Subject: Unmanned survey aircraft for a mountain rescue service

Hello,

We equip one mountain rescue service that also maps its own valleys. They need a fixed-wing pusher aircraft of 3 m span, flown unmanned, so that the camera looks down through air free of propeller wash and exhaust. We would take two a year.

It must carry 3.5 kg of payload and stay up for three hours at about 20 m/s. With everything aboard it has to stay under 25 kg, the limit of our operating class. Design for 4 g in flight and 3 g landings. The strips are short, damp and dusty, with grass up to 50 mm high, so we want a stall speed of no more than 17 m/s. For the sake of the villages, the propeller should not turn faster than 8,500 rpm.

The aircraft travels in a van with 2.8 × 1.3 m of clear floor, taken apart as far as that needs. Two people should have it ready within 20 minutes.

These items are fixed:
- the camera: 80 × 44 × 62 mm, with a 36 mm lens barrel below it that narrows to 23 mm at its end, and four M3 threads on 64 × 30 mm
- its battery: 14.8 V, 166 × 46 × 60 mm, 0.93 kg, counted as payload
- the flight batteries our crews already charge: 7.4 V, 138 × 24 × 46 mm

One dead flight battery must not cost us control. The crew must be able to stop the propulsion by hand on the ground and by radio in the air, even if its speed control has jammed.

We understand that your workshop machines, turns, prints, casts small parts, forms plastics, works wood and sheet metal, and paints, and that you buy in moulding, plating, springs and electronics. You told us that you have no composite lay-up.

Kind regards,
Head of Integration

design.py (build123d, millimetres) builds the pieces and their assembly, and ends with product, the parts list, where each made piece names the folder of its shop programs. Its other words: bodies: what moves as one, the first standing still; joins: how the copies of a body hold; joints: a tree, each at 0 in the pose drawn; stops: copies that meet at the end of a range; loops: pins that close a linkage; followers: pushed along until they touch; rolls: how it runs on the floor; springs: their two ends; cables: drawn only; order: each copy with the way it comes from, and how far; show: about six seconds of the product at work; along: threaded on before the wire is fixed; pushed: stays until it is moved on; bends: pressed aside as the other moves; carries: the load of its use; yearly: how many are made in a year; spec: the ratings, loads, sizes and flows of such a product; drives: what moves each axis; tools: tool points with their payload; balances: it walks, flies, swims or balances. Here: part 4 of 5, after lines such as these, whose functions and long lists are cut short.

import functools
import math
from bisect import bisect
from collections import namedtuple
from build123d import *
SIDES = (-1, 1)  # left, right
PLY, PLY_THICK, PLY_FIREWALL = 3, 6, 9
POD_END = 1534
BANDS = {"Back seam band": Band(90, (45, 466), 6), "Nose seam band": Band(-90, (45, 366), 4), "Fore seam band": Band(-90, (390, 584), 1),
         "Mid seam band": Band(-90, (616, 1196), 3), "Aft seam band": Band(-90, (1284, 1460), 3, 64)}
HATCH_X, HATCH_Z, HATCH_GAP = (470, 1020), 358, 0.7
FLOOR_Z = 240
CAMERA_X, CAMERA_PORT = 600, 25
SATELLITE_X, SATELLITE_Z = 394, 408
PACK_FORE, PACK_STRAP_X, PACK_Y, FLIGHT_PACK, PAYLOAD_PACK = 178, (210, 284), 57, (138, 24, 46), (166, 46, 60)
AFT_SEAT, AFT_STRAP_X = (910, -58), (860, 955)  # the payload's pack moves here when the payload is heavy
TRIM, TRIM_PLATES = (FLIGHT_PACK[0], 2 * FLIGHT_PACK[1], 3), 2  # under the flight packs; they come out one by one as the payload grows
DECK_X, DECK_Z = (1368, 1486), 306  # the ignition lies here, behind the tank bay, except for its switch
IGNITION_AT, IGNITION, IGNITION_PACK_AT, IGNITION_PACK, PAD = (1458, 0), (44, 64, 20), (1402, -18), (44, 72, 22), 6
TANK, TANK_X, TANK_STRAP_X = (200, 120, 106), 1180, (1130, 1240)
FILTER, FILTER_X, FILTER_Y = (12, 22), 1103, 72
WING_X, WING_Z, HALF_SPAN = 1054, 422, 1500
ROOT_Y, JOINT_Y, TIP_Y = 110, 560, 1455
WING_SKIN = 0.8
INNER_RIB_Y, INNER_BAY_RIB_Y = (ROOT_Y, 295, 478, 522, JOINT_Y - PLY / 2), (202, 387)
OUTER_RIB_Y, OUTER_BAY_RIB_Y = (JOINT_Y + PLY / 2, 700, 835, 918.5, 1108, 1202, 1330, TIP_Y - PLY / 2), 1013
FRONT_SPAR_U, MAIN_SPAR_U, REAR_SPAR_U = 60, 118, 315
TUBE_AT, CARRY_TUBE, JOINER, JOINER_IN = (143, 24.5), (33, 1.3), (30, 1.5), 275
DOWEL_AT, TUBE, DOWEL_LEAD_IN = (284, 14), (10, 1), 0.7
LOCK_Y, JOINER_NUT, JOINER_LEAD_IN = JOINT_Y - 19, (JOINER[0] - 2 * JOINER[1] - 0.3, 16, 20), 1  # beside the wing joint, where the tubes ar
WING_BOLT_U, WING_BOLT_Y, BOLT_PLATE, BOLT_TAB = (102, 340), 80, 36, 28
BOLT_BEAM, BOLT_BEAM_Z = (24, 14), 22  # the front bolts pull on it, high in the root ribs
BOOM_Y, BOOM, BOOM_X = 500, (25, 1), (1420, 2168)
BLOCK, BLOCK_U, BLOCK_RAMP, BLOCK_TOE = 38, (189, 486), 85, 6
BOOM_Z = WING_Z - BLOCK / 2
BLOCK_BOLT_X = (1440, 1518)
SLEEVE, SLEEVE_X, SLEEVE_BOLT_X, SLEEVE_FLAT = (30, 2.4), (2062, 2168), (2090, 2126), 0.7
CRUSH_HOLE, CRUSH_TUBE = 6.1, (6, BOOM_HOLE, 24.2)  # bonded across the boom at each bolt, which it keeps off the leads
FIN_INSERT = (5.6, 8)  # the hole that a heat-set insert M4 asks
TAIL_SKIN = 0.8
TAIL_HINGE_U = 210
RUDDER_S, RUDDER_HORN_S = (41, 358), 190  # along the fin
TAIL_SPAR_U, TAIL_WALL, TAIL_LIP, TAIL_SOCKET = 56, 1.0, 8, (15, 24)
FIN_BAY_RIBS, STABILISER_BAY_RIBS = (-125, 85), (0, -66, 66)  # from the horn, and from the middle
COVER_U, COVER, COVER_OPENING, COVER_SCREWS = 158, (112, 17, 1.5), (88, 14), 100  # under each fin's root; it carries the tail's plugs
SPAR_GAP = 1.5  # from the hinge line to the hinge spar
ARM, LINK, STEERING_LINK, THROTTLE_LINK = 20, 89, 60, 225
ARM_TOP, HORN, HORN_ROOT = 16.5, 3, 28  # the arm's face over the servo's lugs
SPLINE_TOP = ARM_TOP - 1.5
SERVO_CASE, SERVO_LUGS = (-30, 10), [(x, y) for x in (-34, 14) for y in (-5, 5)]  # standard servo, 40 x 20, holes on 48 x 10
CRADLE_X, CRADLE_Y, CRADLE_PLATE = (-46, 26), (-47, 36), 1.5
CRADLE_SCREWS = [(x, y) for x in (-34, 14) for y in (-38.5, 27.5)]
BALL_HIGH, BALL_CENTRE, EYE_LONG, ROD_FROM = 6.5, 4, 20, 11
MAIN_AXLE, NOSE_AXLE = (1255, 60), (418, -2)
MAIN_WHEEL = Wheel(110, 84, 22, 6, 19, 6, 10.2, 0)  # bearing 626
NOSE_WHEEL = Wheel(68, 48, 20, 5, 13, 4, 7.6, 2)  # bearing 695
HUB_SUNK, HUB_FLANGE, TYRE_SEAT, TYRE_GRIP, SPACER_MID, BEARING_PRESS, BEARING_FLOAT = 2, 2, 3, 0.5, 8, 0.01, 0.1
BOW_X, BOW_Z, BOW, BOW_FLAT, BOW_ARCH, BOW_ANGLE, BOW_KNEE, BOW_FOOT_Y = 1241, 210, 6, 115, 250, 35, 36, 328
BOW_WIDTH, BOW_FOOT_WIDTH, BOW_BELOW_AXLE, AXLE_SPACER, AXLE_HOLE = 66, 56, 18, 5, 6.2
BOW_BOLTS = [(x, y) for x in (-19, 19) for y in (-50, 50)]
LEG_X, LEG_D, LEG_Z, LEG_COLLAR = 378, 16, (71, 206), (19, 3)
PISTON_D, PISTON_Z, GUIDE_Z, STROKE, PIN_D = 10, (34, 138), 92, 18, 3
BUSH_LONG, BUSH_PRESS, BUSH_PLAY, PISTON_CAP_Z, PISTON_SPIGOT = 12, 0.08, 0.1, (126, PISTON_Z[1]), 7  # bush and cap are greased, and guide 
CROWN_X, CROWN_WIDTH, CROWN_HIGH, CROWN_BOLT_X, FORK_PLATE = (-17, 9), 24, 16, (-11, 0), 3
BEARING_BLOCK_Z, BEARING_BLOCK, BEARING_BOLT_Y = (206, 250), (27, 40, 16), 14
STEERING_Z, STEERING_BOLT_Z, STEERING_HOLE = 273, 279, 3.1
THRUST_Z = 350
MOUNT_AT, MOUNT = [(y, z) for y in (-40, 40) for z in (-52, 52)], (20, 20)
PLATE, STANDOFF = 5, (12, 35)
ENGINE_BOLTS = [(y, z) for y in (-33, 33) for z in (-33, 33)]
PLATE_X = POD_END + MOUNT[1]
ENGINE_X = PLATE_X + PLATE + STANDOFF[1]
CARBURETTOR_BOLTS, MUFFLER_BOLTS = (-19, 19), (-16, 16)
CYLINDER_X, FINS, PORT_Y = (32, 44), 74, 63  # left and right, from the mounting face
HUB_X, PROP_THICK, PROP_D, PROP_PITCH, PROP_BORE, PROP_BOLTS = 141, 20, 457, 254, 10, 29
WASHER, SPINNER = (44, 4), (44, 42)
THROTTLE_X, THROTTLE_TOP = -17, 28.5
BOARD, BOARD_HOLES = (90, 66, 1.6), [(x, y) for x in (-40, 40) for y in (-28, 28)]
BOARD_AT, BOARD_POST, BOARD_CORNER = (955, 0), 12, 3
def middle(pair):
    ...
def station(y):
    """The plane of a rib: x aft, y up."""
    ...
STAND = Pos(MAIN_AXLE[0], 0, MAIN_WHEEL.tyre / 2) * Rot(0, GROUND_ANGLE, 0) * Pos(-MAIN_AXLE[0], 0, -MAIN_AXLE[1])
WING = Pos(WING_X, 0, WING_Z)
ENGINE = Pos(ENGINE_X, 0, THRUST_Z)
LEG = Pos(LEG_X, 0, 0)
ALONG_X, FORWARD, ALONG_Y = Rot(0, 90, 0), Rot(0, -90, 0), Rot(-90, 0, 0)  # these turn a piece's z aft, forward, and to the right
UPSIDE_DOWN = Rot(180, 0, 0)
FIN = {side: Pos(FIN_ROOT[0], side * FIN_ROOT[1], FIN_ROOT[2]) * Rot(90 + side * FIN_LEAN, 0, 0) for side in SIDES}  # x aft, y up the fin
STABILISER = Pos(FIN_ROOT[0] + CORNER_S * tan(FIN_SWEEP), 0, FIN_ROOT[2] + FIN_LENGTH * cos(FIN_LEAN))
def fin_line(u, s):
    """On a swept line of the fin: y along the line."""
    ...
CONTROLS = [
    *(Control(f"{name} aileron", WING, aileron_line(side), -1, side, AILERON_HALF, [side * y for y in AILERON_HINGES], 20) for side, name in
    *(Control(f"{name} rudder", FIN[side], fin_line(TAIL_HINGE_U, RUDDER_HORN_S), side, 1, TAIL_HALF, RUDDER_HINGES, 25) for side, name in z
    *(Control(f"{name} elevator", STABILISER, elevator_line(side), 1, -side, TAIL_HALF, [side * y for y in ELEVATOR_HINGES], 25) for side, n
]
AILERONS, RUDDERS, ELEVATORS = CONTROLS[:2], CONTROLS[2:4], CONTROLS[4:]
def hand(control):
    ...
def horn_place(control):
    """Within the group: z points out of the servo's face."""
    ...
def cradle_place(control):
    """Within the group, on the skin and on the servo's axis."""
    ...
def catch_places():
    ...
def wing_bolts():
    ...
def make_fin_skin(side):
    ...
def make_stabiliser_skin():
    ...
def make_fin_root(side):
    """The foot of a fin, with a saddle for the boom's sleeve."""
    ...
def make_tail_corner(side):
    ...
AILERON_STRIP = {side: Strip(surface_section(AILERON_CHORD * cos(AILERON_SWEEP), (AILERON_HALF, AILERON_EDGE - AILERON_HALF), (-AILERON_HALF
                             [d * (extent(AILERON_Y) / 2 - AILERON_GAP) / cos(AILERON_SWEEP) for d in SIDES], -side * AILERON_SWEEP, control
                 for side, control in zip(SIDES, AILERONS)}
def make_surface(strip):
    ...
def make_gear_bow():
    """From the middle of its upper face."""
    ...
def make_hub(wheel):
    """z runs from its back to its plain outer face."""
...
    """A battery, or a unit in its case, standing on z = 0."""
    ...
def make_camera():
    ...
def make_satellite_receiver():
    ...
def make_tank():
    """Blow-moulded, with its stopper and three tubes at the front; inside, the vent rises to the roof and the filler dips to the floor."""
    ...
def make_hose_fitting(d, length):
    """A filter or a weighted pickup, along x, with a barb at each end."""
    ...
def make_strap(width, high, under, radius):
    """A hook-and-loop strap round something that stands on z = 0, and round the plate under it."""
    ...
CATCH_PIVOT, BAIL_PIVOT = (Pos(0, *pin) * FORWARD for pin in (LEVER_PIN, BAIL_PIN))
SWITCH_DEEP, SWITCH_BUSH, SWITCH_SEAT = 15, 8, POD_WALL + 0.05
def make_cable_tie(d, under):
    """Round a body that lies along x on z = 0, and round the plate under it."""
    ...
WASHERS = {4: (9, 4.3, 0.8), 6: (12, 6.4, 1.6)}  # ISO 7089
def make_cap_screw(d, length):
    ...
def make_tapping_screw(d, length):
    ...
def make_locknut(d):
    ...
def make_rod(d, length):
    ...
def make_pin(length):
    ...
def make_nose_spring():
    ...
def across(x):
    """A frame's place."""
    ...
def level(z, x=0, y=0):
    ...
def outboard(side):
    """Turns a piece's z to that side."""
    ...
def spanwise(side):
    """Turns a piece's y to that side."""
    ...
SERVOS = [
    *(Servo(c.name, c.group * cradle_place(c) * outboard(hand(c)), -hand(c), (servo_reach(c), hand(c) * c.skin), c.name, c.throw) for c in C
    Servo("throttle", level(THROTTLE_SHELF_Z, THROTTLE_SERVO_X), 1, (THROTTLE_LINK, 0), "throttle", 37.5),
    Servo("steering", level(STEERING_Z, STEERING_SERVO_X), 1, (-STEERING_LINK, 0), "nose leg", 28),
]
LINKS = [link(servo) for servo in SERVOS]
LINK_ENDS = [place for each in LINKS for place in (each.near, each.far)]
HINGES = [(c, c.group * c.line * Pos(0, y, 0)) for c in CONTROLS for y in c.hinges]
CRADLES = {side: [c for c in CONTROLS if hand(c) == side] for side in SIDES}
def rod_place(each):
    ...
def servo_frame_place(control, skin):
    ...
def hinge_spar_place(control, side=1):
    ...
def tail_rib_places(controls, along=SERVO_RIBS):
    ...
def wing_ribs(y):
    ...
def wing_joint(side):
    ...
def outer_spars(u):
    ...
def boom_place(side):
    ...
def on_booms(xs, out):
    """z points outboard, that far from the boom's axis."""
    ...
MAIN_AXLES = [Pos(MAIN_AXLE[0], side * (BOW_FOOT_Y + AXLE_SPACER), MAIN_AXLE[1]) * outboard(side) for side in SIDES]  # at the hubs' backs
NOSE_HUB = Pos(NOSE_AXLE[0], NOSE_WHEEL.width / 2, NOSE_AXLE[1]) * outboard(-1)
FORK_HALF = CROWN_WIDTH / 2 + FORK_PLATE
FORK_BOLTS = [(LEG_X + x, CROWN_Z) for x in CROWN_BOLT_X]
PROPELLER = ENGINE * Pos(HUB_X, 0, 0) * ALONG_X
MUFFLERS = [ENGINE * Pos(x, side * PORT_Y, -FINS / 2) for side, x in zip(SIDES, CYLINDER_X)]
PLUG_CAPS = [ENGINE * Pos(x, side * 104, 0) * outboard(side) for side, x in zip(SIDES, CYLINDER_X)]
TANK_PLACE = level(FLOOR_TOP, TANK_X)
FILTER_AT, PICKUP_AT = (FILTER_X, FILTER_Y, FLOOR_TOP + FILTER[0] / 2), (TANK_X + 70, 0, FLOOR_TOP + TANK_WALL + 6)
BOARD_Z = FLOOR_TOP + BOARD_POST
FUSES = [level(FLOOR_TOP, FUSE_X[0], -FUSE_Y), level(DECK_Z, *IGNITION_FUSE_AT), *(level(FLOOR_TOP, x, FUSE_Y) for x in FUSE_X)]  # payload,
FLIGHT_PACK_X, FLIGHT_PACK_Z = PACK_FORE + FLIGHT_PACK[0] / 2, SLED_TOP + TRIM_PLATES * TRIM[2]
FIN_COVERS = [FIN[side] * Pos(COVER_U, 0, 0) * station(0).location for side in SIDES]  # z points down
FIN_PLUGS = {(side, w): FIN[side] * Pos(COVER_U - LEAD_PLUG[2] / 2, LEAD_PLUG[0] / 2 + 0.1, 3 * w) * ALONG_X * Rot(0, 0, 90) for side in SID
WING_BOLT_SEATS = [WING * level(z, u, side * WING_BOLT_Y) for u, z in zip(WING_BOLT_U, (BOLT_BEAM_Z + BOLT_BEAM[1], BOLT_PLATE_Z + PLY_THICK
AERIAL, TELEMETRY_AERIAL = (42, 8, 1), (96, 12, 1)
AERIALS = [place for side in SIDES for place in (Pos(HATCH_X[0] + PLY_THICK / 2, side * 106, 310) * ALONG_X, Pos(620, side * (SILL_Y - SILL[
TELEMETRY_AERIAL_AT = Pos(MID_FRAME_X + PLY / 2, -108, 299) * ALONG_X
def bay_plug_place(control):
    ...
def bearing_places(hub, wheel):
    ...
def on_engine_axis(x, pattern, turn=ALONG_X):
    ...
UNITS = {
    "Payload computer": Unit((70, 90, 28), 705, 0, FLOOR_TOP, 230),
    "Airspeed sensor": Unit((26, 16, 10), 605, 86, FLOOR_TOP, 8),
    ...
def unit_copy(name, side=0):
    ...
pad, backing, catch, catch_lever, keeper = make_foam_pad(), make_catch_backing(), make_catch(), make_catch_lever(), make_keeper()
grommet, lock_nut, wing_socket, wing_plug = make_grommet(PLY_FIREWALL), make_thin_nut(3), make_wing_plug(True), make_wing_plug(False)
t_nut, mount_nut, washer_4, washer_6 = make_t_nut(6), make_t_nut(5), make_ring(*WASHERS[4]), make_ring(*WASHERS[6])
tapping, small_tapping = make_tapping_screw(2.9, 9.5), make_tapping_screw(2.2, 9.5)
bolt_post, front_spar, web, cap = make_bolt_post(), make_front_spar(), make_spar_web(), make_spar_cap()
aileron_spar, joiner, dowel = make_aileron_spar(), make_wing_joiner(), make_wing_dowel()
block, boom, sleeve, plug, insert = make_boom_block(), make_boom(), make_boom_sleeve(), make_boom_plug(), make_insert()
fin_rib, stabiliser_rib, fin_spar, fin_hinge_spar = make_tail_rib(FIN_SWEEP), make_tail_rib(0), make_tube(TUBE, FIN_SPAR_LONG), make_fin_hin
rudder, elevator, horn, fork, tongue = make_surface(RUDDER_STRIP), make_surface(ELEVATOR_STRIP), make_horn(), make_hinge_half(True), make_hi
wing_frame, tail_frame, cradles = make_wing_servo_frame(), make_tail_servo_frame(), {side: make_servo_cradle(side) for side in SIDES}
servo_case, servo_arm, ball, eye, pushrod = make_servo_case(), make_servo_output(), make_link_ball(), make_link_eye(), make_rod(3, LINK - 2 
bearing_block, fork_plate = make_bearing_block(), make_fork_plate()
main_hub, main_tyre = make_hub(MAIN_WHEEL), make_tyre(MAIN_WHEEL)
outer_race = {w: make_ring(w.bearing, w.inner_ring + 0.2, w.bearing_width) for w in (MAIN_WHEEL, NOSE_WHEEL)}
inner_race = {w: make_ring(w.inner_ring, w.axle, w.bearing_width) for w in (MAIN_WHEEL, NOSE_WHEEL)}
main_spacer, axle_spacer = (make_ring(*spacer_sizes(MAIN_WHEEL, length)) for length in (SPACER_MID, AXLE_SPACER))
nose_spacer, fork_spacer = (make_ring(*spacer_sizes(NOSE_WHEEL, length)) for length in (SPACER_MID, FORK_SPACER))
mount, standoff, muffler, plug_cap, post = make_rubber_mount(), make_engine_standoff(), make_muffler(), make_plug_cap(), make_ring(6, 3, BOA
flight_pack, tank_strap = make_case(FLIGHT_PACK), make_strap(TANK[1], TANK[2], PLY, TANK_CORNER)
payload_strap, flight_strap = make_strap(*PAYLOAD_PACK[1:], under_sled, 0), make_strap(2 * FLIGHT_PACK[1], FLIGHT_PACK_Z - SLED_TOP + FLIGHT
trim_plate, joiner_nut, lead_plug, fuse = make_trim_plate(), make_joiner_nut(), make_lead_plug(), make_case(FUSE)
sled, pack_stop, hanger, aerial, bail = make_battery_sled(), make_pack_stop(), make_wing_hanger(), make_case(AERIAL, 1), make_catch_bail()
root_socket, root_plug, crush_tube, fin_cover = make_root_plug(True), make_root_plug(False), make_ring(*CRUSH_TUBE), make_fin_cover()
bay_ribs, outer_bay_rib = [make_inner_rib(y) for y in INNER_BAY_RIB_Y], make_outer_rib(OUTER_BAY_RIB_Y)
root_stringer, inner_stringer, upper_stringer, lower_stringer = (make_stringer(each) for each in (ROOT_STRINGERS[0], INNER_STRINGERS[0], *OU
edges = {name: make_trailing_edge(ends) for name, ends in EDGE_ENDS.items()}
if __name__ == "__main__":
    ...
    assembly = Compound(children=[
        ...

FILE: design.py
        *[place * bay_ribs[0] for place in wing_ribs(INNER_BAY_RIB_Y[0])],  # Centre rib AB
        *[place * bay_ribs[1] for place in wing_ribs(INNER_BAY_RIB_Y[1])],  # Centre rib BC
        *[place * outer_bay_rib for place in wing_ribs(OUTER_BAY_RIB_Y)],  # Outer rib DE
        *[WING * stringer_place(each) * root_stringer for each in ROOT_STRINGERS],  # Root stringer
        *[WING * stringer_place(each, side) * inner_stringer for side in SIDES for each in INNER_STRINGERS],  # Inner stringer
        *[WING * stringer_place(OUTER_STRINGERS[0], side) * upper_stringer for side in SIDES],  # Upper outer stringer
        *[WING * stringer_place(OUTER_STRINGERS[1], side) * lower_stringer for side in SIDES],  # Lower outer stringer
        WING * trailing_edge_place(EDGE_ENDS["Centre"]) * edges["Centre"],  # Centre trailing edge-1
        *[WING * trailing_edge_place(EDGE_ENDS["Inner"], side) * edges["Inner"] for side in SIDES],  # Inner trailing edge
        *[WING * trailing_edge_place(EDGE_ENDS["Outer"], side) * edges["Outer"] for side in SIDES],  # Outer trailing edge
        WING * across(FRONT_SPAR_U) * make_centre_spar(FRONT_SPAR_U),  # Centre front spar-1
        WING * across(REAR_SPAR_U) * make_centre_spar(REAR_SPAR_U),  # Centre rear spar-1
        WING * Pos(TUBE_AT[0], -JOINT_Y, TUBE_AT[1]) * make_carry_through(),  # Carry-through tube-1
        WING * level(BOLT_BEAM_Z, WING_BOLT_U[0]) * make_bolt_beam(),  # Wing bolt beam-1
        *[WING * level(BOLT_BEAM_Z, *at) * bolt_post for at in wing_bolts()[:2]],  # Wing bolt post
        WING * level(BOLT_PLATE_Z, WING_BOLT_U[1]) * make_bolt_plate(True),  # Wing bolt plate-1
        WING * level(BOLT_PLATE_Z - PLY_THICK, WING_BOLT_U[1]) * make_bolt_plate(False),  # Wing bolt packer-1
        *[place * washer_6 for place in WING_BOLT_SEATS],  # Wing bolt washer
        *[place * level(WASHERS[6][2]) * make_cap_screw(6, 55) for place in WING_BOLT_SEATS[:2]],  # Front wing bolt, nylon patch
        *[place * level(WASHERS[6][2]) * make_cap_screw(6, 25) for place in WING_BOLT_SEATS[2:]],  # Wing bolt, nylon patch
        *[place * front_spar for place in outer_spars(FRONT_SPAR_U)],  # Outer front spar
        *[place * web for place in outer_spars(MAIN_SPAR_U)],  # Main spar web
        *[WING * cap_place(side, line) * cap for side in SIDES for line in cap_lines()],  # Main spar cap
        *[hinge_spar_place(c, side) * aileron_spar for side, c in zip(SIDES, AILERONS)],  # Aileron spar
        *[WING * Pos(TUBE_AT[0], side * JOINER_Y[0], TUBE_AT[1]) * spanwise(side) * joiner for side in SIDES],  # Wing joiner
        *[WING * Pos(TUBE_AT[0], side * (LOCK_Y - JOINER_NUT[2] / 2), TUBE_AT[1]) * spanwise(side) * ALONG_Y * joiner_nut for side in SIDES],  # Joiner nut
        *[WING * Pos(DOWEL_AT[0], side * DOWEL_Y[0], DOWEL_AT[1]) * spanwise(side) * dowel for side in SIDES],  # Wing dowel
        *[WING * Pos(TUBE_AT[0], side * LOCK_Y, TUBE_AT[1] - CARRY_TUBE[0] / 2) * UPSIDE_DOWN * make_cap_screw(4, 10) for side in SIDES],  # Joiner screw, nylon patch
        *[wing_joint(side) * outboard(-side) * wing_socket for side in SIDES],  # Wing socket
        *[wing_joint(side) * outboard(side) * wing_plug for side in SIDES],  # Wing plug

        WING * AILERONS[0].line * make_surface(AILERON_STRIP[-1]),  # Left aileron-1
        WING * AILERONS[1].line * make_surface(AILERON_STRIP[1]),  # Right aileron-1

        *[Pos(WING_X, side * BOOM_Y, BOOM_Z) * block for side in SIDES],  # Boom block
        *[boom_place(side) * boom for side in SIDES],  # Boom
        *[boom_place(side) * sleeve for side in SIDES],  # Boom sleeve
        *[boom_place(side) * Pos(BOOM_X[1], 0, 0) * ALONG_X * plug for side in SIDES],  # Boom plug
        *[place * crush_tube for place in on_booms((*BLOCK_BOLT_X, *SLEEVE_BOLT_X), -CRUSH_TUBE[2] / 2)],  # Crush tube
        *[place * washer_4 for out in (BLOCK / 2, -BLOCK / 2 - WASHERS[4][2]) for place in on_booms(BLOCK_BOLT_X, out)],  # Boom bolt washer
        *[place * make_cap_screw(4, 50) for place in on_booms(BLOCK_BOLT_X, BLOCK / 2 + WASHERS[4][2])],  # Boom bolt
        *[place * UPSIDE_DOWN * make_locknut(4) for place in on_booms(BLOCK_BOLT_X, -BLOCK / 2 - WASHERS[4][2])],  # Boom nut
        *[place * make_cap_screw(4, 40) for place in on_booms(SLEEVE_BOLT_X, SLEEVE[0] / 2 - SLEEVE_FLAT)],  # Fin bolt, thread lock
        *[place * insert for place in on_booms(SLEEVE_BOLT_X, -SLEEVE[0] / 2 - 0.1)],  # Fin insert

        FIN[-1] * make_fin_root(-1),  # Left fin root-1
        FIN[1] * make_fin_root(1),  # Right fin root-1
        FIN[-1] * make_fin_skin(-1),  # Left fin skin-1
        FIN[1] * make_fin_skin(1),  # Right fin skin-1
        FIN[-1] * make_tail_corner(-1),  # Left tail corner-1
        FIN[1] * make_tail_corner(1),  # Right tail corner-1
        *[place * fin_cover for place in FIN_COVERS],  # Fin cover
        *[place * Pos(d * COVER_SCREWS / 2, 0, COVER[2]) * make_tapping_screw(2.2, 6.5) for place in FIN_COVERS for d in SIDES],  # Cover screw
        *[place * fin_rib for place in tail_rib_places(RUDDERS, sorted((*SERVO_RIBS, *FIN_BAY_RIBS)))],  # Fin rib
        *[FIN[side] * fin_line(TAIL_SPAR_U, middle(RUDDER_S)) * Pos(0, -FIN_SPAR_LONG / 2, 0) * fin_spar for side in SIDES],  # Fin spar
        *[hinge_spar_place(c) * fin_hinge_spar for c in RUDDERS],  # Rudder spar
        *[c.group * c.line * rudder for c in RUDDERS],  # Rudder
        STABILISER * make_stabiliser_skin(),  # Stabiliser skin-1
        *[place * stabiliser_rib for place in tail_rib_places(ELEVATORS)],  # Stabiliser rib
        *[STABILISER * Pos(TAIL_HINGE_U, 0, 0) * station(y).location * stabiliser_rib for y in STABILISER_BAY_RIBS],  # Stabiliser rib
        STABILISER * Pos(TAIL_SPAR_U, -STABILISER_SPAR_LONG / 2, 0) * make_tube(TUBE, STABILISER_SPAR_LONG),  # Stabiliser spar-1
        STABILISER * across(TAIL_HINGE_U - SPAR_GAP - PLY_THICK / 2) * make_stabiliser_hinge_spar(),  # Elevator spar-1
        *[c.group * c.line * (Pos() if side > 0 else UPSIDE_DOWN) * elevator for side, c in zip(SIDES, ELEVATORS)],  # Elevator

        *[place * fork for _, place in HINGES],  # Hinge fork
        *[place * tongue for _, place in HINGES],  # Hinge tongue
        *[c.group * horn_place(c) * station(0).location * horn for c in CONTROLS],  # Horn
        *[servo_frame_place(c, WING_SKIN) * wing_frame for c in AILERONS],  # Wing servo frame
        *[servo_frame_place(c, TAIL_SKIN) * tail_frame for c in (*RUDDERS, *ELEVATORS)],  # Tail servo frame
        *[c.group * cradle_place(c) * cradles[-1] for c in CRADLES[-1]],  # Left-hand servo cradle
        *[c.group * cradle_place(c) * cradles[1] for c in CRADLES[1]],  # Right-hand servo cradle
        *[c.group * cradle_place(c) * Pos(x, hand(c) * y, CRADLE_PLATE) * tapping for c in CONTROLS for x, y in CRADLE_SCREWS],  # Cradle screw
        *[servo.place * servo_case for servo in SERVOS],  # Servo
        *[servo.place * Rot(0, 0, 90 - 90 * servo.end) * servo_arm for servo in SERVOS[:-1]],  # Servo arm
        SERVOS[-1].place * make_servo_shaft(),  # Servo shaft-1
        SERVOS[-1].place * make_servo_saver(),  # Servo saver-1
        SERVOS[-1].place * level(ARM_TOP) * make_cap_screw(3, 8),  # Saver screw, thread lock-1
        *[servo.place * Pos(x, y, 2.5) * tapping for servo in SERVOS for x, y in SERVO_LUGS],  # Servo screw
        *[place * lead_plug for place in (*map(bay_plug_place, CONTROLS), *FIN_PLUGS.values())],  # Servo plug
        *[rod_place(each) * pushrod for each in LINKS[:6]],  # Pushrod
        rod_place(LINKS[6]) * make_rod(3, THROTTLE_LINK - 2 * ROD_FROM),  # Throttle pushrod-1
        rod_place(LINKS[7]) * make_rod(3, STEERING_LINK - 2 * ROD_FROM),  # Steering pushrod-1
        *[place * eye for place in LINK_ENDS],  # Ball link
        *[place * Pos(EYE_LONG, 0, BALL_CENTRE) * ALONG_X * lock_nut for place in LINK_ENDS],  # Pushrod lock nut
        *[place * ball for place in LINK_ENDS],  # Link ball
        *[place * Pos(0, 0, BALL_HIGH) * make_cap_screw(3, 10) for place in LINK_ENDS],  # Link screw, thread lock

        level(BOW_Z, BOW_X) * make_gear_bow(),  # Main gear bow-1
        *[level(BOW_Z - BOW, BOW_X + x, y) * UPSIDE_DOWN * make_cap_screw(6, 20) for x, y in BOW_BOLTS],  # Gear bolt, thread lock
        *[place * main_hub for place in MAIN_AXLES],  # Main wheel hub
        *[place * main_tyre for place in MAIN_AXLES],  # Main tyre
        *[place * outer_race[MAIN_WHEEL] for hub in MAIN_AXLES for place in bearing_places(hub, MAIN_WHEEL)],  # Main bearing outer ring
        *[place * inner_race[MAIN_WHEEL] for hub in MAIN_AXLES for place in bearing_places(hub, MAIN_WHEEL)],  # Main bearing inner ring
        *[place * Pos(0, 0, MAIN_WHEEL.bearing_width) * main_spacer for place in MAIN_AXLES],  # Main bearing spacer
        *[place * Pos(0, 0, -AXLE_SPACER) * axle_spacer for place in MAIN_AXLES],  # Main axle spacer
        *[place * Pos(0, 0, MAIN_WHEEL.width - HUB_SUNK) * make_cap_screw(6, 40) for place in MAIN_AXLES],  # Main axle bolt
        *[place * Pos(0, 0, -AXLE_SPACER - BOW) * UPSIDE_DOWN * make_locknut(6) for place in MAIN_AXLES],  # Main axle nut

        *[LEG * level(z) * bearing_block for z in BEARING_BLOCK_Z],  # Steering bearing block
        *[Pos(LEG_X + BLOCK_BACK + BEARING_BLOCK[0], y, z) * ALONG_X * make_cap_screw(5, 35) for y, z in bearing_bolts()],  # Block bolt
        LEG * make_nose_leg(),  # Nose leg-1
        LEG * level(STEERING_Z + ARM_TOP) * make_steering_arm(),  # Steering arm-1
        LEG * level(STEERING_BOLT_Z, 0, -STEERING_HUB / 2) * outboard(-1) * make_cap_screw(3, 25),  # Steering bolt-1
        LEG * level(STEERING_BOLT_Z, 0, STEERING_HUB / 2) * outboard(1) * make_locknut(3),  # Steering nut-1
        LEG * level(LEG_Z[0]) * make_leg_bush(),  # Leg bush-1
        LEG * level(PISTON_CAP_Z[1]) * make_nose_spring(),  # Nose spring-1
        LEG * level(PISTON_CAP_Z[1]) * make_bump_stop(),  # Bump stop-1
        LEG * level(PISTON_CAP_Z[0]) * make_piston_cap(),  # Piston cap-1
        LEG * make_nose_piston(),  # Nose piston-1
        LEG * level(GUIDE_Z, 0, -LEG_D / 2) * ALONG_Y * make_pin(LEG_D),  # Guide pin-1
        LEG * level(CROWN_Z) * make_fork_crown(),  # Fork crown-1
        *[LEG * level(CROWN_Z) * station(y).location * fork_plate for y in (-CROWN_WIDTH / 2, FORK_HALF)],  # Fork plate
        *[Pos(x, -FORK_HALF, z) * outboard(-1) * make_cap_screw(4, 40) for x, z in FORK_BOLTS],  # Fork bolt
        *[Pos(x, FORK_HALF, z) * outboard(1) * make_locknut(4) for x, z in FORK_BOLTS],  # Fork nut
        NOSE_HUB * make_hub(NOSE_WHEEL),  # Nose wheel hub-1
        NOSE_HUB * make_tyre(NOSE_WHEEL),  # Nose tyre-1
        *[place * outer_race[NOSE_WHEEL] for place in bearing_places(NOSE_HUB, NOSE_WHEEL)],  # Nose bearing outer ring
        *[place * inner_race[NOSE_WHEEL] for place in bearing_places(NOSE_HUB, NOSE_WHEEL)],  # Nose bearing inner ring
        NOSE_HUB * Pos(0, 0, NOSE_WHEEL.sunk + NOSE_WHEEL.bearing_width) * nose_spacer,  # Nose bearing spacer-1
        *[NOSE_HUB * Pos(0, 0, z) * fork_spacer for z in (NOSE_WHEEL.sunk - FORK_SPACER, NOSE_WHEEL.width - HUB_SUNK)],  # Nose axle spacer
        Pos(NOSE_AXLE[0], -FORK_HALF, NOSE_AXLE[1]) * outboard(-1) * make_cap_screw(5, 40),  # Nose axle bolt-1
        Pos(NOSE_AXLE[0], FORK_HALF, NOSE_AXLE[1]) * outboard(1) * make_locknut(5),  # Nose axle nut-1

        *[place * mount for place in on_engine_axis(POD_END, MOUNT_AT)],  # Rubber mount
        across(PLATE_X) * Pos(0, THRUST_Z) * make_engine_plate(),  # Engine plate-1
        *[place * make_cap_screw(5, 12) for place in on_engine_axis(PLATE_X + PLATE, MOUNT_AT)],  # Mount screw, thread lock
        *[place * standoff for place in on_engine_axis(PLATE_X + PLATE, ENGINE_BOLTS)],  # Engine standoff
        *[place * make_cap_screw(5, 16) for place in (*on_engine_axis(PLATE_X, ENGINE_BOLTS, FORWARD), *on_engine_axis(ENGINE_X + 6, ENGINE_BOLTS))],  # Engine screw, thread lock
        ENGINE * make_engine(),  # Engine-1
        PROPELLER * make_crankshaft(),  # Crankshaft-1
        ENGINE * make_carburettor(),  # Carburettor-1
        ENGINE * Pos(THROTTLE_X, 0, THROTTLE_TOP) * make_throttle_lever(),  # Throttle lever-1
        *[ENGINE * Pos(2 * THROTTLE_X, y, 0) * FORWARD * make_cap_screw(4, 40) for y in CARBURETTOR_BOLTS],  # Carburettor screw, thread lock
        *[place * muffler for place in MUFFLERS],  # Muffler
        *[place * Pos(x, 0, -MUFFLER_HIGH) * UPSIDE_DOWN * make_cap_screw(5, 45) for place in MUFFLERS for x in MUFFLER_BOLTS],  # Muffler screw, thread lock
        *[place * plug_cap for place in PLUG_CAPS],  # Spark plug cap
        PROPELLER * make_propeller(),  # Propeller-1
        PROPELLER * level(PROP_THICK) * make_propeller_washer(),  # Propeller washer-1
        *[PROPELLER * level(PROP_THICK + WASHER[1], *at) * make_cap_screw(4, 35) for at in prop_bolts()],  # Hub bolt, thread lock
        PROPELLER * level(PROP_THICK + WASHER[1]) * make_spinner(),  # Spinner-1

        TANK_PLACE * make_tank(),  # Fuel tank-1
        Pos(PICKUP_AT) * make_hose_fitting(12, 14),  # Fuel pickup-1
        Pos(FILTER_AT) * make_hose_fitting(*FILTER),  # Fuel filter-1
        level(FLOOR_TOP, FILTER_X, FILTER_Y) * make_cable_tie(FILTER[0], PLY),  # Filter tie-1
        *[level(FLOOR_TOP, x) * tank_strap for x in TANK_STRAP_X],  # Tank strap
        *[level(SLED_TOP, 0, side * PACK_Y) * UPSIDE_DOWN * sled for side in SIDES],  # Battery sled
        *[level(SLED_TOP, 0, side * PACK_Y) * across(x) * pack_stop for side in SIDES for x in SLED_STOPS[side]],  # Pack stop
        *[level(FLOOR_TOP, 0, AFT_SEAT[1]) * across(x) * pack_stop for x in AFT_STOPS],  # Pack stop
        *[level(SLED_TOP, *at) * make_cap_screw(5, 16) for at in SLED_SCREWS],  # Sled screw, nylon patch
        *[level(SLED_TOP + k * TRIM[2], FLIGHT_PACK_X, PACK_Y) * trim_plate for k in range(TRIM_PLATES)],  # Trim plate
        *[level(FLIGHT_PACK_Z, FLIGHT_PACK_X, PACK_Y + side * FLIGHT_PACK[1] / 2) * flight_pack for side in SIDES],  # Flight battery
        level(SLED_TOP, PACK_FORE + PAYLOAD_PACK[0] / 2, -PACK_Y) * make_case(PAYLOAD_PACK),  # Payload battery-1
        *[level(SLED_TOP, x, -PACK_Y) * payload_strap for x in PACK_STRAP_X],  # Payload battery strap
        *[level(SLED_TOP, x, PACK_Y) * flight_strap for x in PACK_STRAP_X],  # Flight battery strap
        level(DECK_Z, *IGNITION_AT) * pad,  # Foam pad-1
        level(FLOOR_TOP, UNITS["Autopilot"].x) * Rot(0, 0, 90) * pad,  # Foam pad-2
        level(DECK_Z, *IGNITION_PACK_AT) * pad,  # Foam pad-3
        level(DECK_Z, *IGNITION_AT) * make_strap(IGNITION[1], IGNITION[2] + PAD, PLY_THICK, 0),  # Ignition strap-1
        unit_copy("Ignition module"),  # Ignition module-1
        unit_copy("Ignition battery"),  # Ignition battery-1
        level(DECK_Z, *IGNITION_PACK_AT) * Rot(0, 0, 90) * make_strap(IGNITION_PACK[0], IGNITION_PACK[2] + PAD, PLY_THICK, 0),  # Ignition battery strap-1
        *[place * fuse for place in FUSES[:2]],  # Small fuse
        *[place * fuse for place in FUSES[2:]],  # Main fuse
        unit_copy("Ignition cut-off"),  # Ignition cut-off-1
        unit_copy("Autopilot"),  # Autopilot-1
        unit_copy("Autopilot regulator"),  # Autopilot regulator-1
        *[unit_copy("Servo regulator", side) for side in SIDES],  # Servo regulator
        *[unit_copy("Receiver", side) for side in SIDES],  # Receiver
        unit_copy("Telemetry radio"),  # Telemetry radio-1
        unit_copy("Airspeed sensor"),  # Airspeed sensor-1
        unit_copy("Payload computer"),  # Payload computer-1
        level(SATELLITE_Z, SATELLITE_X) * make_satellite_receiver(),  # Satellite receiver-1
        *[place * aerial for place in AERIALS],  # Receiver aerial
        TELEMETRY_AERIAL_AT * make_case(TELEMETRY_AERIAL, 1),  # Telemetry aerial-1
        level(FLOOR_TOP, CAMERA_X) * make_camera(),  # Survey camera-1
        *[level(FLOOR_Z, CAMERA_X + x, y) * UPSIDE_DOWN * make_cap_screw(3, 10) for x, y in CAMERA_SCREWS],  # Camera screw, thread lock
        level(BOARD_Z, *BOARD_AT) * make_board(),  # Servo power board-1
        *[level(FLOOR_TOP, *at) * post for at in board_posts()],  # Board post
        *[level(FLOOR_Z, *at) * UPSIDE_DOWN * make_cap_screw(3, 8) for at in board_posts()],  # Board screw, thread lock
        *[level(BOARD_Z + BOARD[2], *at) * make_cap_screw(3, 8) for at in board_posts()],  # Board screw, thread lock
    ])
    assembly.locate(STAND)


# ---------------------------------------------------------------- The product

def at(*where):
    """A point or place of the airframe, as the aircraft stands."""
    place = where[0] if isinstance(where[0], Location) else Pos(*where)
    return [round(v, 3) for v in (STAND * place).position]


def way(x, y, z, place=Pos()):
    """A direction in that place, as the aircraft stands."""
    return [round(v, 6) for v in ((STAND * place * Pos(x, y, z)).position - (STAND * place).position).normalized()]


def copies(piece, count=1, first=1):
    return [f"{piece}-{first + k}" for k in range(count)]


def batch(piece, size, index):
    """The copies of a piece that belong to the group of that index."""
    return copies(piece, size, size * index + 1)


def made(material, finish, *names):
    return {name: {"folder": name.lower().replace(" ", "_").replace("-", "_"), "material": material, "finish": finish} for name in names}


def standard(part, *names):
    return {name: {"bought": part} for name in names}


def bought(name, part, material, finish, grams, **more):
    return {name: {"bought": part, "material": material, "finish": finish, "grams": grams, **more}}


def thread(d, start, end, male=False):
    return {"male": male, "d": d, "pitch": {3: 0.5, 4: 0.7, 5: 0.8, 6: 1, 8: 1.25}[d], "from": list(start), "to": list(end)}


def cased(name, part, finish="black plastic", material="ABS"):
    return bought(name, part, material, finish, UNITS[name].grams)


NAMED_SIDES = ("Left", "Right")
CENTRE_RIBS, OUTER_RIBS = [f"Centre rib {k}" for k in "ABCDE"], [f"Outer rib {k}" for k in "ABCDEFGH"]
CENTRE_BAY_RIBS, OUTER_BAY_RIBS = ["Centre rib AB", "Centre rib BC"], ["Outer rib DE"]
FRAMES = ["Nose frame", "Nose gear frame", "Hatch fore frame", "Mid frame", "Hatch aft frame", "Tank frame", "Rear frame"]
WHITE, BLUE, ALUMINIUM, STEEL = "white paint", "#0a78c8 paint", "aluminium 6061-T6", "mild steel S235"
SERVO = "standard digital servo 6 V 2.0 N m, coreless motor, metal gears 280:1, ball bearings, potentiometer"
MOTOR = "40 cc flat-twin two-stroke petrol motor 2 kW at 8500 rpm, with Hall timing sensor"
TANK_SET, CATCH_SET, CARBURETTOR = "fuel tank 2.4 L with stopper and weighted pickup", "toggle catch 55 mm, over-centre, with sprung bail", "diaphragm carburettor 14 mm"
WING_CONNECTOR, ROOT_CONNECTOR = "keyed and locking 3-pole panel socket and cable plug 10 A", "sealed, keyed and locking 9-pole panel socket and cable plug 5 A"

pieces = {
    **made("ABS", WHITE, "Left pod half", "Right pod half", "Hatch"),  # two-pack paint inside and out keeps petrol off the ABS
    **made("ABS", "white plastic", *BANDS),
    **made("plywood", WHITE, "Centre wing skin", "Stabiliser skin", *(f"{side} {piece}" for side in NAMED_SIDES for piece in ("inner wing skin", "outer wing skin", "fin skin"))),
    **made("PA12", WHITE, "Pod collar", "Wing fairing", "Fin cover",
           *(f"{side}{piece}" for side in NAMED_SIDES for piece in (" wing tip", " fin root", " tail corner", "-hand servo cradle"))),
    **made("plywood", "plywood", *FRAMES, "Firewall", "Battery tray", "Payload tray", "Equipment tray", "Tank tray", "Steering shelf", "Throttle shelf",
           "Main gear plate", "Wing plate", "Engine bearer", "Catch backing", *CENTRE_RIBS, *OUTER_RIBS, "Centre front spar", "Centre rear spar",
           "Outer front spar", "Main spar web", "Aileron spar", "Wing bolt plate", "Wing bolt packer", "Fin rib", "Rudder spar", "Stabiliser rib",
           "Elevator spar", "Wing servo frame", "Tail servo frame", *CENTRE_BAY_RIBS, *OUTER_BAY_RIBS, "Battery sled", "Pack stop", "Sled nut plate",
           "Satellite shelf", "Ignition deck", "Tank door", "Tank stop"),
    **made("spruce", "spruce", "Lower longeron", "Upper longeron", "Main spar cap", "Root stringer", "Inner stringer", "Upper outer stringer", "Lower outer stringer",
           *(f"{name} trailing edge" for name in EDGE_ENDS)),
    **made("cedar", BLUE, "Left aileron", "Right aileron", "Rudder", "Elevator"),
    **made("beech", "beech", "Boom block", "Wing bolt beam", "Wing bolt post"),
    **made("aluminium 7075-T6", "aluminium", "Carry-through tube", "Wing joiner", "Main gear bow", "Wing hanger"),
    **made("aluminium 7075-T6", "dark grey anodised", "Nose leg"),
    **made(ALUMINIUM, "black anodised", "Boom", "Boom sleeve", "Fork crown", "Fork plate"),
    **made(ALUMINIUM, WHITE, "Horn"),
    **made(ALUMINIUM, "aluminium", "Wing dowel", "Fin spar", "Stabiliser spar", "Joiner nut", "Main wheel hub", "Nose wheel hub", "Main bearing spacer", "Main axle spacer",
           "Nose bearing spacer", "Nose axle spacer", "Steering arm", "Engine plate", "Engine standoff", "Propeller washer", "Spinner", "Crush tube"),
    **made("stainless steel 420", "stainless steel", "Nose piston"),
    **made(STEEL, "zinc steel", "Trim plate"),
    **made("spring steel", "blackened steel", "Nose spring"),
    **made("TPU", "#c8a040 plastic", "Bump stop"),
    **made("rubber NBR", "black rubber", "Door gasket"),
    **made("acetal (POM)", "black plastic", "Steering bearing block", "Leg bush", "Piston cap"),
    **made("foam", "dark grey foam", "Foam pad"),
    **made("FR4", "green", "Servo power board"),

    **standard("TAPPING 2.9x9.5", "Tray screw", "Cradle screw", "Servo screw", "Door screw"),
    **standard("TAPPING 2.2x6.5", "Cover screw"),
    **standard("TAPPING 2.2x9.5", "Catch screw"),
    **standard("ISO4762 M3x8", "Board screw, thread lock", "Saver screw, thread lock"),
    **standard("ISO4762 M3x10", "Link screw, thread lock", "Camera screw, thread lock"),
    **standard("ISO4762 M3x25", "Steering bolt"),
    **standard("ISO4762 M4x10", "Joiner screw, nylon patch"),
    **standard("ISO4762 M4x35", "Hub bolt, thread lock"),
    **standard("ISO4762 M4x40", "Fin bolt, thread lock", "Fork bolt", "Carburettor screw, thread lock"),
    **standard("ISO4762 M4x50", "Boom bolt"),
    **standard("ISO4762 M5x12", "Mount screw, thread lock"),
    **standard("ISO4762 M5x16", "Engine screw, thread lock", "Sled screw, nylon patch"),
    **standard("ISO4762 M5x35", "Block bolt"),  # with thread lock
    **standard("ISO4762 M5x40", "Nose axle bolt"),
    **standard("ISO4762 M5x45", "Muffler screw, thread lock"),  # a grade for 230 C
    **standard("ISO4762 M6x20", "Gear bolt, thread lock"),
    **standard("ISO4762 M6x25", "Wing bolt, nylon patch"),
    **standard("ISO4762 M6x40", "Main axle bolt"),
    **standard("ISO4762 M6x55", "Front wing bolt, nylon patch"),
    **standard("ISO10511 M3", "Steering nut"),
    **standard("ISO10511 M4", "Boom nut", "Fork nut"),
    **standard("ISO7040 M5", "Nose axle nut"),
    **standard("ISO7040 M6", "Main axle nut"),
    **standard("ISO7089 M4", "Boom bolt washer"),
    **standard("ISO7089 M6", "Wing bolt washer"),
    **standard(f"ROD M3x{LINK - 2 * ROD_FROM}", "Pushrod"),
    **standard(f"ROD M3x{THROTTLE_LINK - 2 * ROD_FROM}", "Throttle pushrod"),
    **standard(f"ROD M3x{STEERING_LINK - 2 * ROD_FROM}", "Steering pushrod"),
    **standard("BEARING 626", "Main bearing outer ring", "Main bearing inner ring"),
    **standard("BEARING 695", "Nose bearing outer ring", "Nose bearing inner ring"),
    **standard("ISO4035 M6x0.75", "Switch nut"),
    **standard("ISO4035 M3", "Pushrod lock nut"),

    **bought("Guide pin", f"centre-grooved pin ISO 8742 {PIN_D} x {LEG_D}", "stainless steel 303", "stainless steel", 0.9),  # its ridges are left off
    **bought("Fin insert", "heat-set insert M4 x 8, 6.3 over the knurl, for a hole of 5.6", "brass C360", "brass", 1,  # its knurl is left off
             threads=[thread(4, (0, 0, 0), (0, 0, -FIN_INSERT[1]))]),
    **bought("T-nut", "T-nut M6", STEEL, "zinc steel", 3, threads=[thread(6, (0, 0, 1.2), (0, 0, -5.5))]),
    **bought("Small T-nut", "T-nut M5", STEEL, "zinc steel", 2, threads=[thread(5, (0, 0, 1.2), (0, 0, -5.5))]),
    **bought("Board post", f"spacer M3 x {BOARD_POST}, tapped through", ALUMINIUM, "aluminium", 0.7, threads=[thread(3, (0, 0, 0), (0, 0, BOARD_POST))]),
    **bought("Toggle switch", "toggle switch 10 A, bush M6 x 0.75", "PBT-GF30", "stainless steel", 5, threads=[{**thread(6, (0, 0, 0), (0, 0, SWITCH_BUSH), male=True), "pitch": 0.75}]),
    **bought("Charge socket", "charge socket 3 A, bush M6 x 0.75", "PBT-GF30", "stainless steel", 3,
             threads=[{**thread(6, (0, 0, 0), (0, 0, SWITCH_BUSH - 3), male=True), "pitch": 0.75}]),
    **bought("Hatch catch", CATCH_SET, "stainless steel 304", "stainless steel", 3),
    **bought("Catch lever", CATCH_SET, "stainless steel 304", "stainless steel", 6),
    **bought("Catch bail", CATCH_SET, "stainless spring steel 301", "stainless steel", 1.4),
    **bought("Hatch keeper", "hooked keeper for toggle catch", "stainless steel 304", "stainless steel", 3),
    **bought("Boom plug", "tube end plug 30 mm", "TPE", "black plastic", 3),
    **bought("Hinge fork", "pinned hinge point 4.5 mm", "PA6", "white plastic", 0.5),
    **bought("Hinge tongue", "pinned hinge point 4.5 mm", "PA6", "white plastic", 0.4),
    **bought("Servo", SERVO, "PA6-GF30", "black plastic", 47),
    **bought("Servo arm", SERVO, ALUMINIUM, "aluminium", 5, threads=[thread(3, (0, ARM, ARM_TOP), (0, ARM, ARM_TOP - 3.5))]),
    **bought("Servo shaft", SERVO, STEEL, "zinc steel", 3, threads=[thread(3, (0, 0, SPLINE_TOP), (0, 0, SPLINE_TOP - 9))]),
    **bought("Servo saver", "servo saver with aluminium arm, gives way at 1.5 N m", ALUMINIUM, "black anodised", 6, threads=[thread(3, (0, ARM, ARM_TOP), (0, ARM, ARM_TOP - 3.5))]),
    **bought("Ball link", "ball link M3", "PA6-GF30", "white plastic", 0.8, threads=[thread(3, (EYE_LONG, 0, BALL_CENTRE), (ROD_FROM - 2, 0, BALL_CENTRE))]),
    **bought("Link ball", "ball link M3", "stainless steel 304", "stainless steel", 0.8),
    **bought("Main tyre", "solid rubber tyre 110 x 26", "rubber NR", "black rubber", 110),
    **bought("Nose tyre", "solid rubber tyre 68 x 20", "rubber NR", "black rubber", 42),
    **bought("Rubber mount", "rubber-metal engine mount 20 x 20, M5 stud and M5 hole", STEEL, "black rubber", 16,  # rubber between two steel ends
             threads=[thread(5, (0, 0, 0), (0, 0, -12), male=True), thread(5, (0, 0, MOUNT[1]), (0, 0, MOUNT[1] - 9))]),
    **bought("Engine", MOTOR, "aluminium A356", "aluminium", 930,
             threads=[*(thread(4, (0, y, 0), (12, y, 0)) for y in CARBURETTOR_BOLTS),
                      *(thread(5, (x + u, side * PORT_Y, -FINS / 2), (x + u, side * PORT_Y, 14 - FINS / 2)) for side, x in zip(SIDES, CYLINDER_X) for u in MUFFLER_BOLTS)]),
    **bought("Crankshaft", MOTOR, "alloy steel 42CrMo4", "aluminium", 260,  # steel, with an aluminium hub
             threads=[*(thread(4, (x, y, 0), (x, y, -13)) for x, y in prop_bolts()), thread(8, (0, 0, PROP_THICK + WASHER[1]), (0, 0, PROP_STUD), male=True)]),
    **bought("Carburettor", CARBURETTOR, "aluminium A380", "aluminium", 95),
    **bought("Throttle lever", CARBURETTOR, STEEL, "zinc steel", 10, threads=[thread(3, (0, ARM, 0), (0, ARM, -3.5))]),
    **bought("Muffler", "canister muffler for 20 cc", ALUMINIUM, "aluminium", 70),
    **bought("Spark plug cap", "shielded spark plug cap", "silicone", "black rubber", 14),
    **bought("Propeller", "varnished wooden two-blade pusher propeller 18 x 10", "beech", "maple", 60),
    **bought("Fuel tank", TANK_SET, "HDPE", "white plastic", 160),
    **bought("Fuel pickup", TANK_SET, "brass C360", "brass", 14),
    **bought("Fuel filter", "in-line fuel filter, 3 mm barbs", ALUMINIUM, "aluminium", 6),
    **bought("Fuel filler", "fuel dot with plug", ALUMINIUM, "aluminium", 3),
    **bought("Pitot tube", "pitot probe", ALUMINIUM, "aluminium", 8),  # static pressure is taken inside the pod
    **bought("Wing socket", WING_CONNECTOR, "PA6-GF30", "green plastic", 3),
    **bought("Wing plug", WING_CONNECTOR, "PA6-GF30", "green plastic", 3),
    **bought("Root socket", ROOT_CONNECTOR, "PA6-GF30", "black plastic", 8),
    **bought("Root plug", ROOT_CONNECTOR, "PA6-GF30", "black plastic", 8),
    **bought("Receiver aerial", "adhesive strip dipole 2.4 GHz", "FR4", "black plastic", 0.6),
    **bought("Telemetry aerial", "adhesive strip dipole 915 MHz", "FR4", "black plastic", 2),
    **bought("Servo plug", "keyed and locking 3-pole in-line plug and socket 3 A", "PA6", "black plastic", 1),
    **bought("Main fuse", "blade fuse 15 A in a holder with a keyed socket for the pack", "PA6", "black plastic", 12),
    **bought("Small fuse", "blade fuse 3 A in a holder with a keyed socket for the pack", "PA6", "black plastic", 12),
    **bought("Filter tie", "cable tie 3.6 x 100", "PA6", "black plastic", 0.4),
    **bought("Firewall grommet", "slit grommet 5 mm, for a hole of 10 in a wall of 9", "rubber NBR", "black rubber", 1),
    **bought("Spark lead grommet", "slit grommet 5 mm, for a hole of 26 in a wall of 9", "rubber NBR", "black rubber", 7),
    **bought("Bulkhead grommet", "slit grommet 5 mm, for a hole of 10 in a wall of 6", "rubber NBR", "black rubber", 0.8),
    **bought("Vent grommet", "push-in grommet 5 mm, for a hole of 10 in a wall of 1.5", "rubber NBR", "white rubber", 0.5),
    **bought("Tank strap", "hook-and-loop strap 20 x 500", "fabric", "black fabric", 8),
    **bought("Payload battery strap", "hook-and-loop strap 20 x 300", "fabric", "black fabric", 5),
    **bought("Flight battery strap", "hook-and-loop strap 20 x 250", "fabric", "black fabric", 4),
    **bought("Ignition strap", "hook-and-loop strap 20 x 260", "fabric", "black fabric", 4),
    **bought("Ignition battery strap", "hook-and-loop strap 20 x 200", "fabric", "black fabric", 3),
    **bought("Flight battery", "lithium battery pack 7.4 V 5 Ah, with protection and thermistor", "ABS", "#1f3f8f plastic", 280),
    **bought("Payload battery", "lithium battery pack 14.8 V 10 Ah, with protection and thermistor", "ABS", "dark grey plastic", 930),
    **bought("Satellite receiver", "GNSS receiver with compass 5 V", "ABS", "black plastic", 32),
    **bought("Survey camera", "survey camera 12 V with lens", ALUMINIUM, "black anodised", 420, threads=[thread(3, (x, y, 0), (x, y, 9)) for x, y in CAMERA_SCREWS]),
    **cased("Payload computer", "image computer 12 to 17 V 10 W"),
    **cased("Airspeed sensor", "differential pressure airspeed sensor 5 V"),
    **cased("Autopilot", "autopilot 5 V with inertial sensors, barometer and manual changeover", "dark grey plastic"),
    **cased("Receiver", "radio control receiver 2.4 GHz 5 V"),
    **cased("Telemetry radio", "telemetry radio 915 MHz 5 V"),
    **cased("Autopilot regulator", "regulator 5 V 3 A, with two inlets"),
    **cased("Servo regulator", "regulator 6.5 V 10 A", "#b02820 plastic"),
    **cased("Ignition cut-off", "optical ignition cut-off switch 6 to 8.4 V 2 A"),

    **cased("Ignition battery", "lithium battery pack 7.2 V 5 Ah, with protection and thermistor", "#2f8f3f plastic"),
    **cased("Ignition module", "twin electronic ignition 6 to 8.4 V, in a screened case", "aluminium", ALUMINIUM),
}

# ---- Bodies and joints
SURFACES = ["Left aileron-1", "Right aileron-1", *copies("Rudder", 2), *copies("Elevator", 2)]
ARMS = [*copies("Servo arm", 7), "Servo shaft-1"]
RODS = [*copies("Pushrod", 6), "Throttle pushrod-1", "Steering pushrod-1"]
LINK_SCREW = "Link screw, thread lock"
WHEEL_NAMES = ("left wheel", "right wheel")
CATCHES, CATCH_OPEN, BAIL_OPEN = [f"{side} {end} catch" for side in ("left", "right") for end in ("fore", "aft")], 75, 130


def hinge_copies(piece, control):
    return [f"{piece}-{k + 1}" for k, (owner, _) in enumerate(HINGES) if owner is control]


def cradle_copy(control):
    return f"{NAMED_SIDES[hand(control) > 0]}-hand servo cradle-{[c.name for c in CRADLES[hand(control)]].index(control.name) + 1}"


def hinge(name, on, moves, place, throw=None):
    """About the z of that place."""
    return {"name": name, "type": "hinge", "on": on, "moves": moves, "at": at(place), "axis": way(0, 0, 1, place), **({"range": [-throw, throw]} if throw else {})}


bodies = {
    "airframe": [],
    "propeller": ["Crankshaft-1", "Propeller-1", "Propeller washer-1", *copies("Hub bolt, thread lock", 4), "Spinner-1"],
    "throttle": ["Throttle lever-1"],
    **{c.name: [SURFACES[k], f"Horn-{k + 1}", *hinge_copies("Hinge tongue", c)] for k, c in enumerate(CONTROLS)},
    "nose leg": ["Nose leg-1", "Steering arm-1", "Steering bolt-1", "Steering nut-1", "Nose spring-1", "Leg bush-1"],
    "nose fork": ["Nose piston-1", "Guide pin-1", "Fork crown-1", *copies("Fork plate", 2), *copies("Fork bolt", 2), *copies("Fork nut", 2), "Nose axle bolt-1", "Nose axle nut-1",
                  *copies("Nose bearing inner ring", 2), "Nose bearing spacer-1", *copies("Nose axle spacer", 2), "Piston cap-1", "Bump stop-1"],
    "nose wheel": ["Nose wheel hub-1", "Nose tyre-1", *copies("Nose bearing outer ring", 2)],
    **{name: [f"Main wheel hub-{k + 1}", f"Main tyre-{k + 1}", *batch("Main bearing outer ring", 2, k)] for k, name in enumerate(WHEEL_NAMES)},
    "hatch": ["Hatch-1", *copies("Hatch keeper", 4), *copies("Catch backing", 4, 5), *copies("Catch screw", 8, 9)],
    **{name: [lever] for name, lever in zip(CATCHES, copies("Catch lever", 4))},
    **{f"{name} bail": [bail] for name, bail in zip(CATCHES, copies("Catch bail", 4))},
    **{f"{servo.name} servo": [arm] for servo, arm in zip(SERVOS, ARMS)},
    **{each.name: [RODS[k], *batch("Ball link", 2, k), *batch("Pushrod lock nut", 2, k)] for k, each in enumerate(LINKS)},
}
bodies["steering servo"] += ["Servo saver-1", "Saver screw, thread lock-1"]
for k, each in enumerate(LINKS):
    for number, body in ((2 * k + 1, f"{each.servo.name} servo"), (2 * k + 2, each.servo.body)):
        bodies[body] += [f"Link ball-{number}", f"{LINK_SCREW}-{number}"]

joints = [
    hinge("propeller", "airframe", "propeller", PROPELLER),
    *(hinge(servo.name, "airframe", servo.body, servo.place * Pos(*servo.reach), servo.throw) for servo in SERVOS),
    *(hinge(f"{servo.name} servo", "airframe", f"{servo.name} servo", servo.place * level(10)) for servo in SERVOS),
    *(hinge(each.name, f"{each.servo.name} servo", each.name, each.near * level(BALL_CENTRE)) for each in LINKS),  # ball links that work in one plane
    {"name": "nose spring", "type": "slide", "on": "nose leg", "moves": "nose fork", "at": at(LEG_X, 0, GUIDE_Z), "axis": way(0, 0, 1), "range": [0, STROKE]},
    hinge("nose wheel", "nose fork", "nose wheel", NOSE_HUB * level(NOSE_WHEEL.width / 2)),
    *(hinge(name, "airframe", name, place * level(MAIN_WHEEL.width / 2) * (Pos() if side < 0 else UPSIDE_DOWN)) for side, name, place in zip(SIDES, WHEEL_NAMES, MAIN_AXLES)),
    *({**hinge(name, "airframe", name, place * CATCH_PIVOT), "range": [0, CATCH_OPEN], "holds_by": [f"Catch bail-{k + 1}", f"Hatch keeper-{k + 1}"]}
      for k, (name, place) in enumerate(zip(CATCHES, catch_places()))),
    *({**hinge(f"{name} bail", name, f"{name} bail", place * BAIL_PIVOT * UPSIDE_DOWN), "range": [0, BAIL_OPEN]} for name, place in zip(CATCHES, catch_places())),
    {"name": "hatch", "type": "slide", "on": "airframe", "moves": "hatch", "at": at(middle(HATCH_X), 0, HATCH_Z), "axis": way(0, 0, 1), "range": [0, 120],
     "comes_out": True, "lifts_off": True, "after": dict.fromkeys(CATCHES, CATCH_OPEN)},
]

# ---- Joins
joins = []


def join(kind, these, those):
    """Each of these to each of those."""
    joins.extend([a, b, kind] for a in these for b in those)


def pair_up(kind, these, those):
    joins.extend([a, b, kind] for a, b in zip(these, those))


def each_of(names, number=1):
    return [f"{name}-{number}" for name in names]


HALVES = each_of(f"{side} pod half" for side in NAMED_SIDES)
join("glue", HALVES, [*each_of(FRAMES), "Pod collar-1"])
join("glue", HALVES[:1], HALVES[1:])
join("glue", HALVES, each_of(BANDS))
join("glue", [*copies("Lower longeron", 2), "Satellite shelf-1"], ["Nose gear frame-1"])
join("glue", [*copies("Lower longeron", 2), *copies("Upper longeron", 2)], each_of(FRAMES[2:]))
for plate, ends in (("Battery tray", FRAMES[:2]), ("Steering shelf", FRAMES[1:3]), ("Tank tray", FRAMES[4:]), ("Main gear plate", FRAMES[5:]), ("Wing plate", FRAMES[5:])):
    join("glue", [f"{plate}-1"], each_of(ends))
join("glue", copies("Engine bearer", 2), each_of(["Rear frame", "Firewall", "Throttle shelf", "Ignition deck", "Wing plate"]))
join("glue", copies("Wing hanger", 2), each_of(FRAMES[5:]))
join("glue", copies("Root socket", 2), ["Hatch aft frame-1"])
pair_up("glue", ["Tank stop-1", "Sled nut plate-1"], ["Tank door-1", "Payload tray-1"])
pair_up("glue", copies("Pack stop", 6), ["Battery sled-1"] * 2 + ["Battery sled-2"] * 2 + ["Equipment tray-1"] * 2)
join("glue", ["Firewall-1"], ["Pod collar-1"])
join("press", copies("T-nut", 4), ["Main gear plate-1"])  # T-nuts hold by prongs, which are left off
join("press", copies("T-nut", 2, 5), ["Wing plate-1"])
join("press", copies("Small T-nut", 4), ["Firewall-1"])
join("press", copies("Small T-nut", 4, 5), ["Nose gear frame-1"])
join("press", copies("Small T-nut", 2, 9), ["Sled nut plate-1"])
pair_up("glue", copies("Catch backing", 8), [HALVES[0]] * 2 + [HALVES[1]] * 2 + ["Hatch-1"] * 4)
join("glue", ["Pitot tube-1", "Fuel filler-1"], [HALVES[1]])

join("glue", ["Centre wing skin-1"], [*copies("Centre rib A", 2), *copies("Wing bolt post", 2), *copies("Root stringer", 3), "Wing bolt packer-1", "Centre front spar-1",
                                      "Centre rear spar-1", "Centre trailing edge-1", "Wing fairing-1"])
join("glue", ["Wing bolt beam-1", "Wing bolt plate-1", *copies("Root stringer", 3)], copies("Centre rib A", 2))
join("glue", ["Wing bolt beam-1"], copies("Wing bolt post", 2))
join("glue", ["Wing bolt plate-1"], ["Wing bolt packer-1"])
for k, side in enumerate(NAMED_SIDES):
    n = k + 1
    centre, outer, fin_ribs = each_of(CENTRE_RIBS + CENTRE_BAY_RIBS, n), each_of(OUTER_RIBS + OUTER_BAY_RIBS, n), batch("Fin rib", 4, k)
    stringers = each_of(["Upper outer stringer", "Lower outer stringer"], n)
    join("glue", centre, [f"{side} inner wing skin-1", "Centre front spar-1", "Centre rear spar-1", "Carry-through tube-1"])
    join("glue", [f"{side} inner wing skin-1"], ["Centre front spar-1", "Centre rear spar-1", f"Inner trailing edge-{n}", *batch("Inner stringer", 6, k)])
    join("glue", batch("Inner stringer", 6, k), [*centre[:3], *centre[5:]])
    join("glue", [f"{side} outer wing skin-1"], [*stringers, f"Outer trailing edge-{n}"])
    join("glue", stringers, [*outer[:5], outer[8]])
    join("glue", stringers[:1], outer[5:8])
    join("glue", [f"Boom block-{n}"], [*centre[2:4], f"{side} inner wing skin-1"])
    join("glue", outer, [f"{side} outer wing skin-1", f"Outer front spar-{n}", f"Main spar web-{n}", *batch("Main spar cap", 2, k)])
    join("glue", [f"Main spar web-{n}"], batch("Main spar cap", 2, k))
    join("glue", [f"{side} outer wing skin-1"], [f"Outer front spar-{n}", f"Aileron spar-{n}", f"Wing servo frame-{n}", *batch("Main spar cap", 2, k)])
    join("glue", [f"Aileron spar-{n}"], [*outer[:7], outer[8]])
    join("glue", [f"Wing joiner-{n}"], [*outer[:3], f"Joiner nut-{n}"])
    join("glue", [f"Wing dowel-{n}"], outer[:2])
    join("glue", [f"Wing socket-{n}"], centre[4:5])
    join("glue", [f"Wing servo frame-{n}"], outer[4:6])
    join("glue", [f"{side} wing tip-1"], outer[7:8])
    join("glue", [f"Boom-{n}"], [f"Boom sleeve-{n}", *batch("Crush tube", 4, k)])
    join("press", [f"Boom-{n}"], [f"Boom plug-{n}"])
    join("press", batch("Fin insert", 2, k), [f"{side} fin root-1"])  # set with heat
    join("glue", [f"{side} fin skin-1", f"Fin spar-{n}"], [*fin_ribs, f"{side} fin root-1", f"{side} tail corner-1"])
    join("glue", [f"Rudder spar-{n}"], [*fin_ribs, f"{side} fin skin-1"])
    join("glue", [f"Tail servo frame-{n}"], [*fin_ribs[1:3], f"{side} fin skin-1"])
    join("glue", [f"{side} tail corner-1"], ["Stabiliser skin-1", "Stabiliser spar-1", "Elevator spar-1"])
    join("glue", [f"Tail servo frame-{n + 2}"], [*batch("Stabiliser rib", 2, k), "Stabiliser skin-1"])
    join("press", [f"Main wheel hub-{n}"], batch("Main bearing outer ring", 2, k))
    join("glue", [f"Main wheel hub-{n}"], [f"Main tyre-{n}"])  # stretched on and bonded all round, so that it stays fast at take-off speed
join("glue", copies("Stabiliser rib", 7), ["Stabiliser skin-1", "Stabiliser spar-1", "Elevator spar-1"])
join("glue", ["Elevator spar-1"], ["Stabiliser skin-1"])
HINGE_SPARS = [*copies("Aileron spar", 2), *copies("Rudder spar", 2), "Elevator spar-1", "Elevator spar-1"]
for k, c in enumerate(CONTROLS):
    join("glue", [SURFACES[k]], [f"Horn-{k + 1}", *hinge_copies("Hinge tongue", c)])
    join("glue", [HINGE_SPARS[k]], hinge_copies("Hinge fork", c))

join("press", ["Nose wheel hub-1"], copies("Nose bearing outer ring", 2))
join("glue", ["Nose wheel hub-1"], ["Nose tyre-1"])
pair_up("press", ["Leg bush-1", "Piston cap-1"], ["Nose leg-1", "Nose piston-1"])
join("glue", ["Bump stop-1"], ["Nose piston-1"])
join("glue", ["Fork crown-1"], ["Nose piston-1"])  # retaining compound
join("press", ["Guide pin-1"], ["Nose piston-1"])
join("press", copies("Spark plug cap", 2), ["Engine-1"])
join("tie", copies("Tank strap", 2), ["Fuel tank-1", "Tank tray-1"])  # the straps close by hook and loop
join("tie", ["Ignition battery strap-1"], ["Ignition battery-1", "Ignition deck-1"])
join("tie", copies("Payload battery strap", 2), ["Payload battery-1", "Battery sled-1"])
join("tie", copies("Flight battery strap", 2), [*copies("Flight battery", 2), *copies("Trim plate", TRIM_PLATES), "Battery sled-2"])
join("tie", ["Filter tie-1"], ["Fuel filter-1", "Tank tray-1"])
join("tie", ["Ignition strap-1"], ["Ignition module-1", "Ignition deck-1"])
ON_PAYLOAD_TRAY = [*each_of(["Payload computer", "Airspeed sensor", "Small fuse"]), *copies("Main fuse", 2)]
ON_EQUIPMENT_TRAY = ["Foam pad-2", "Telemetry radio-1", "Autopilot regulator-1", *copies("Receiver", 2), *copies("Servo regulator", 2)]
ON_IGNITION_DECK = ["Foam pad-1", "Foam pad-3", "Small fuse-2", "Ignition cut-off-1"]
for tray, units in (("Payload tray-1", ON_PAYLOAD_TRAY), ("Equipment tray-1", ON_EQUIPMENT_TRAY), ("Ignition deck-1", ON_IGNITION_DECK),
                    ("Satellite shelf-1", ["Satellite receiver-1"]), ("Foam pad-2", ["Autopilot-1"])):
    join("glue", [tray], units)  # double-sided foam tape, which peels off
pair_up("glue", copies("Servo plug", 10), [*copies("Servo", 6), *["Fin cover-1"] * 2, *["Fin cover-2"] * 2])  # taped likewise
pair_up("glue", [*copies("Receiver aerial", 4), "Telemetry aerial-1"], ["Hatch fore frame-1", "Upper longeron-1", "Hatch fore frame-1", "Upper longeron-2", "Mid frame-1"])

# ---- Order of assembly
AFT, FORE, UP, DOWN, PORT, STARBOARD = (way(*v) for v in ((1, 0, 0), (-1, 0, 0), (0, 0, 1), (0, 0, -1), (0, -1, 0), (0, 1, 0)))
OUTBOARD = (PORT, STARBOARD)


def put(names, comes_from=None, travel=30):
    names = [names] if isinstance(names, str) else names
    return {"put": names, **({"from": comes_from, "travel": travel} if comes_from else {})}
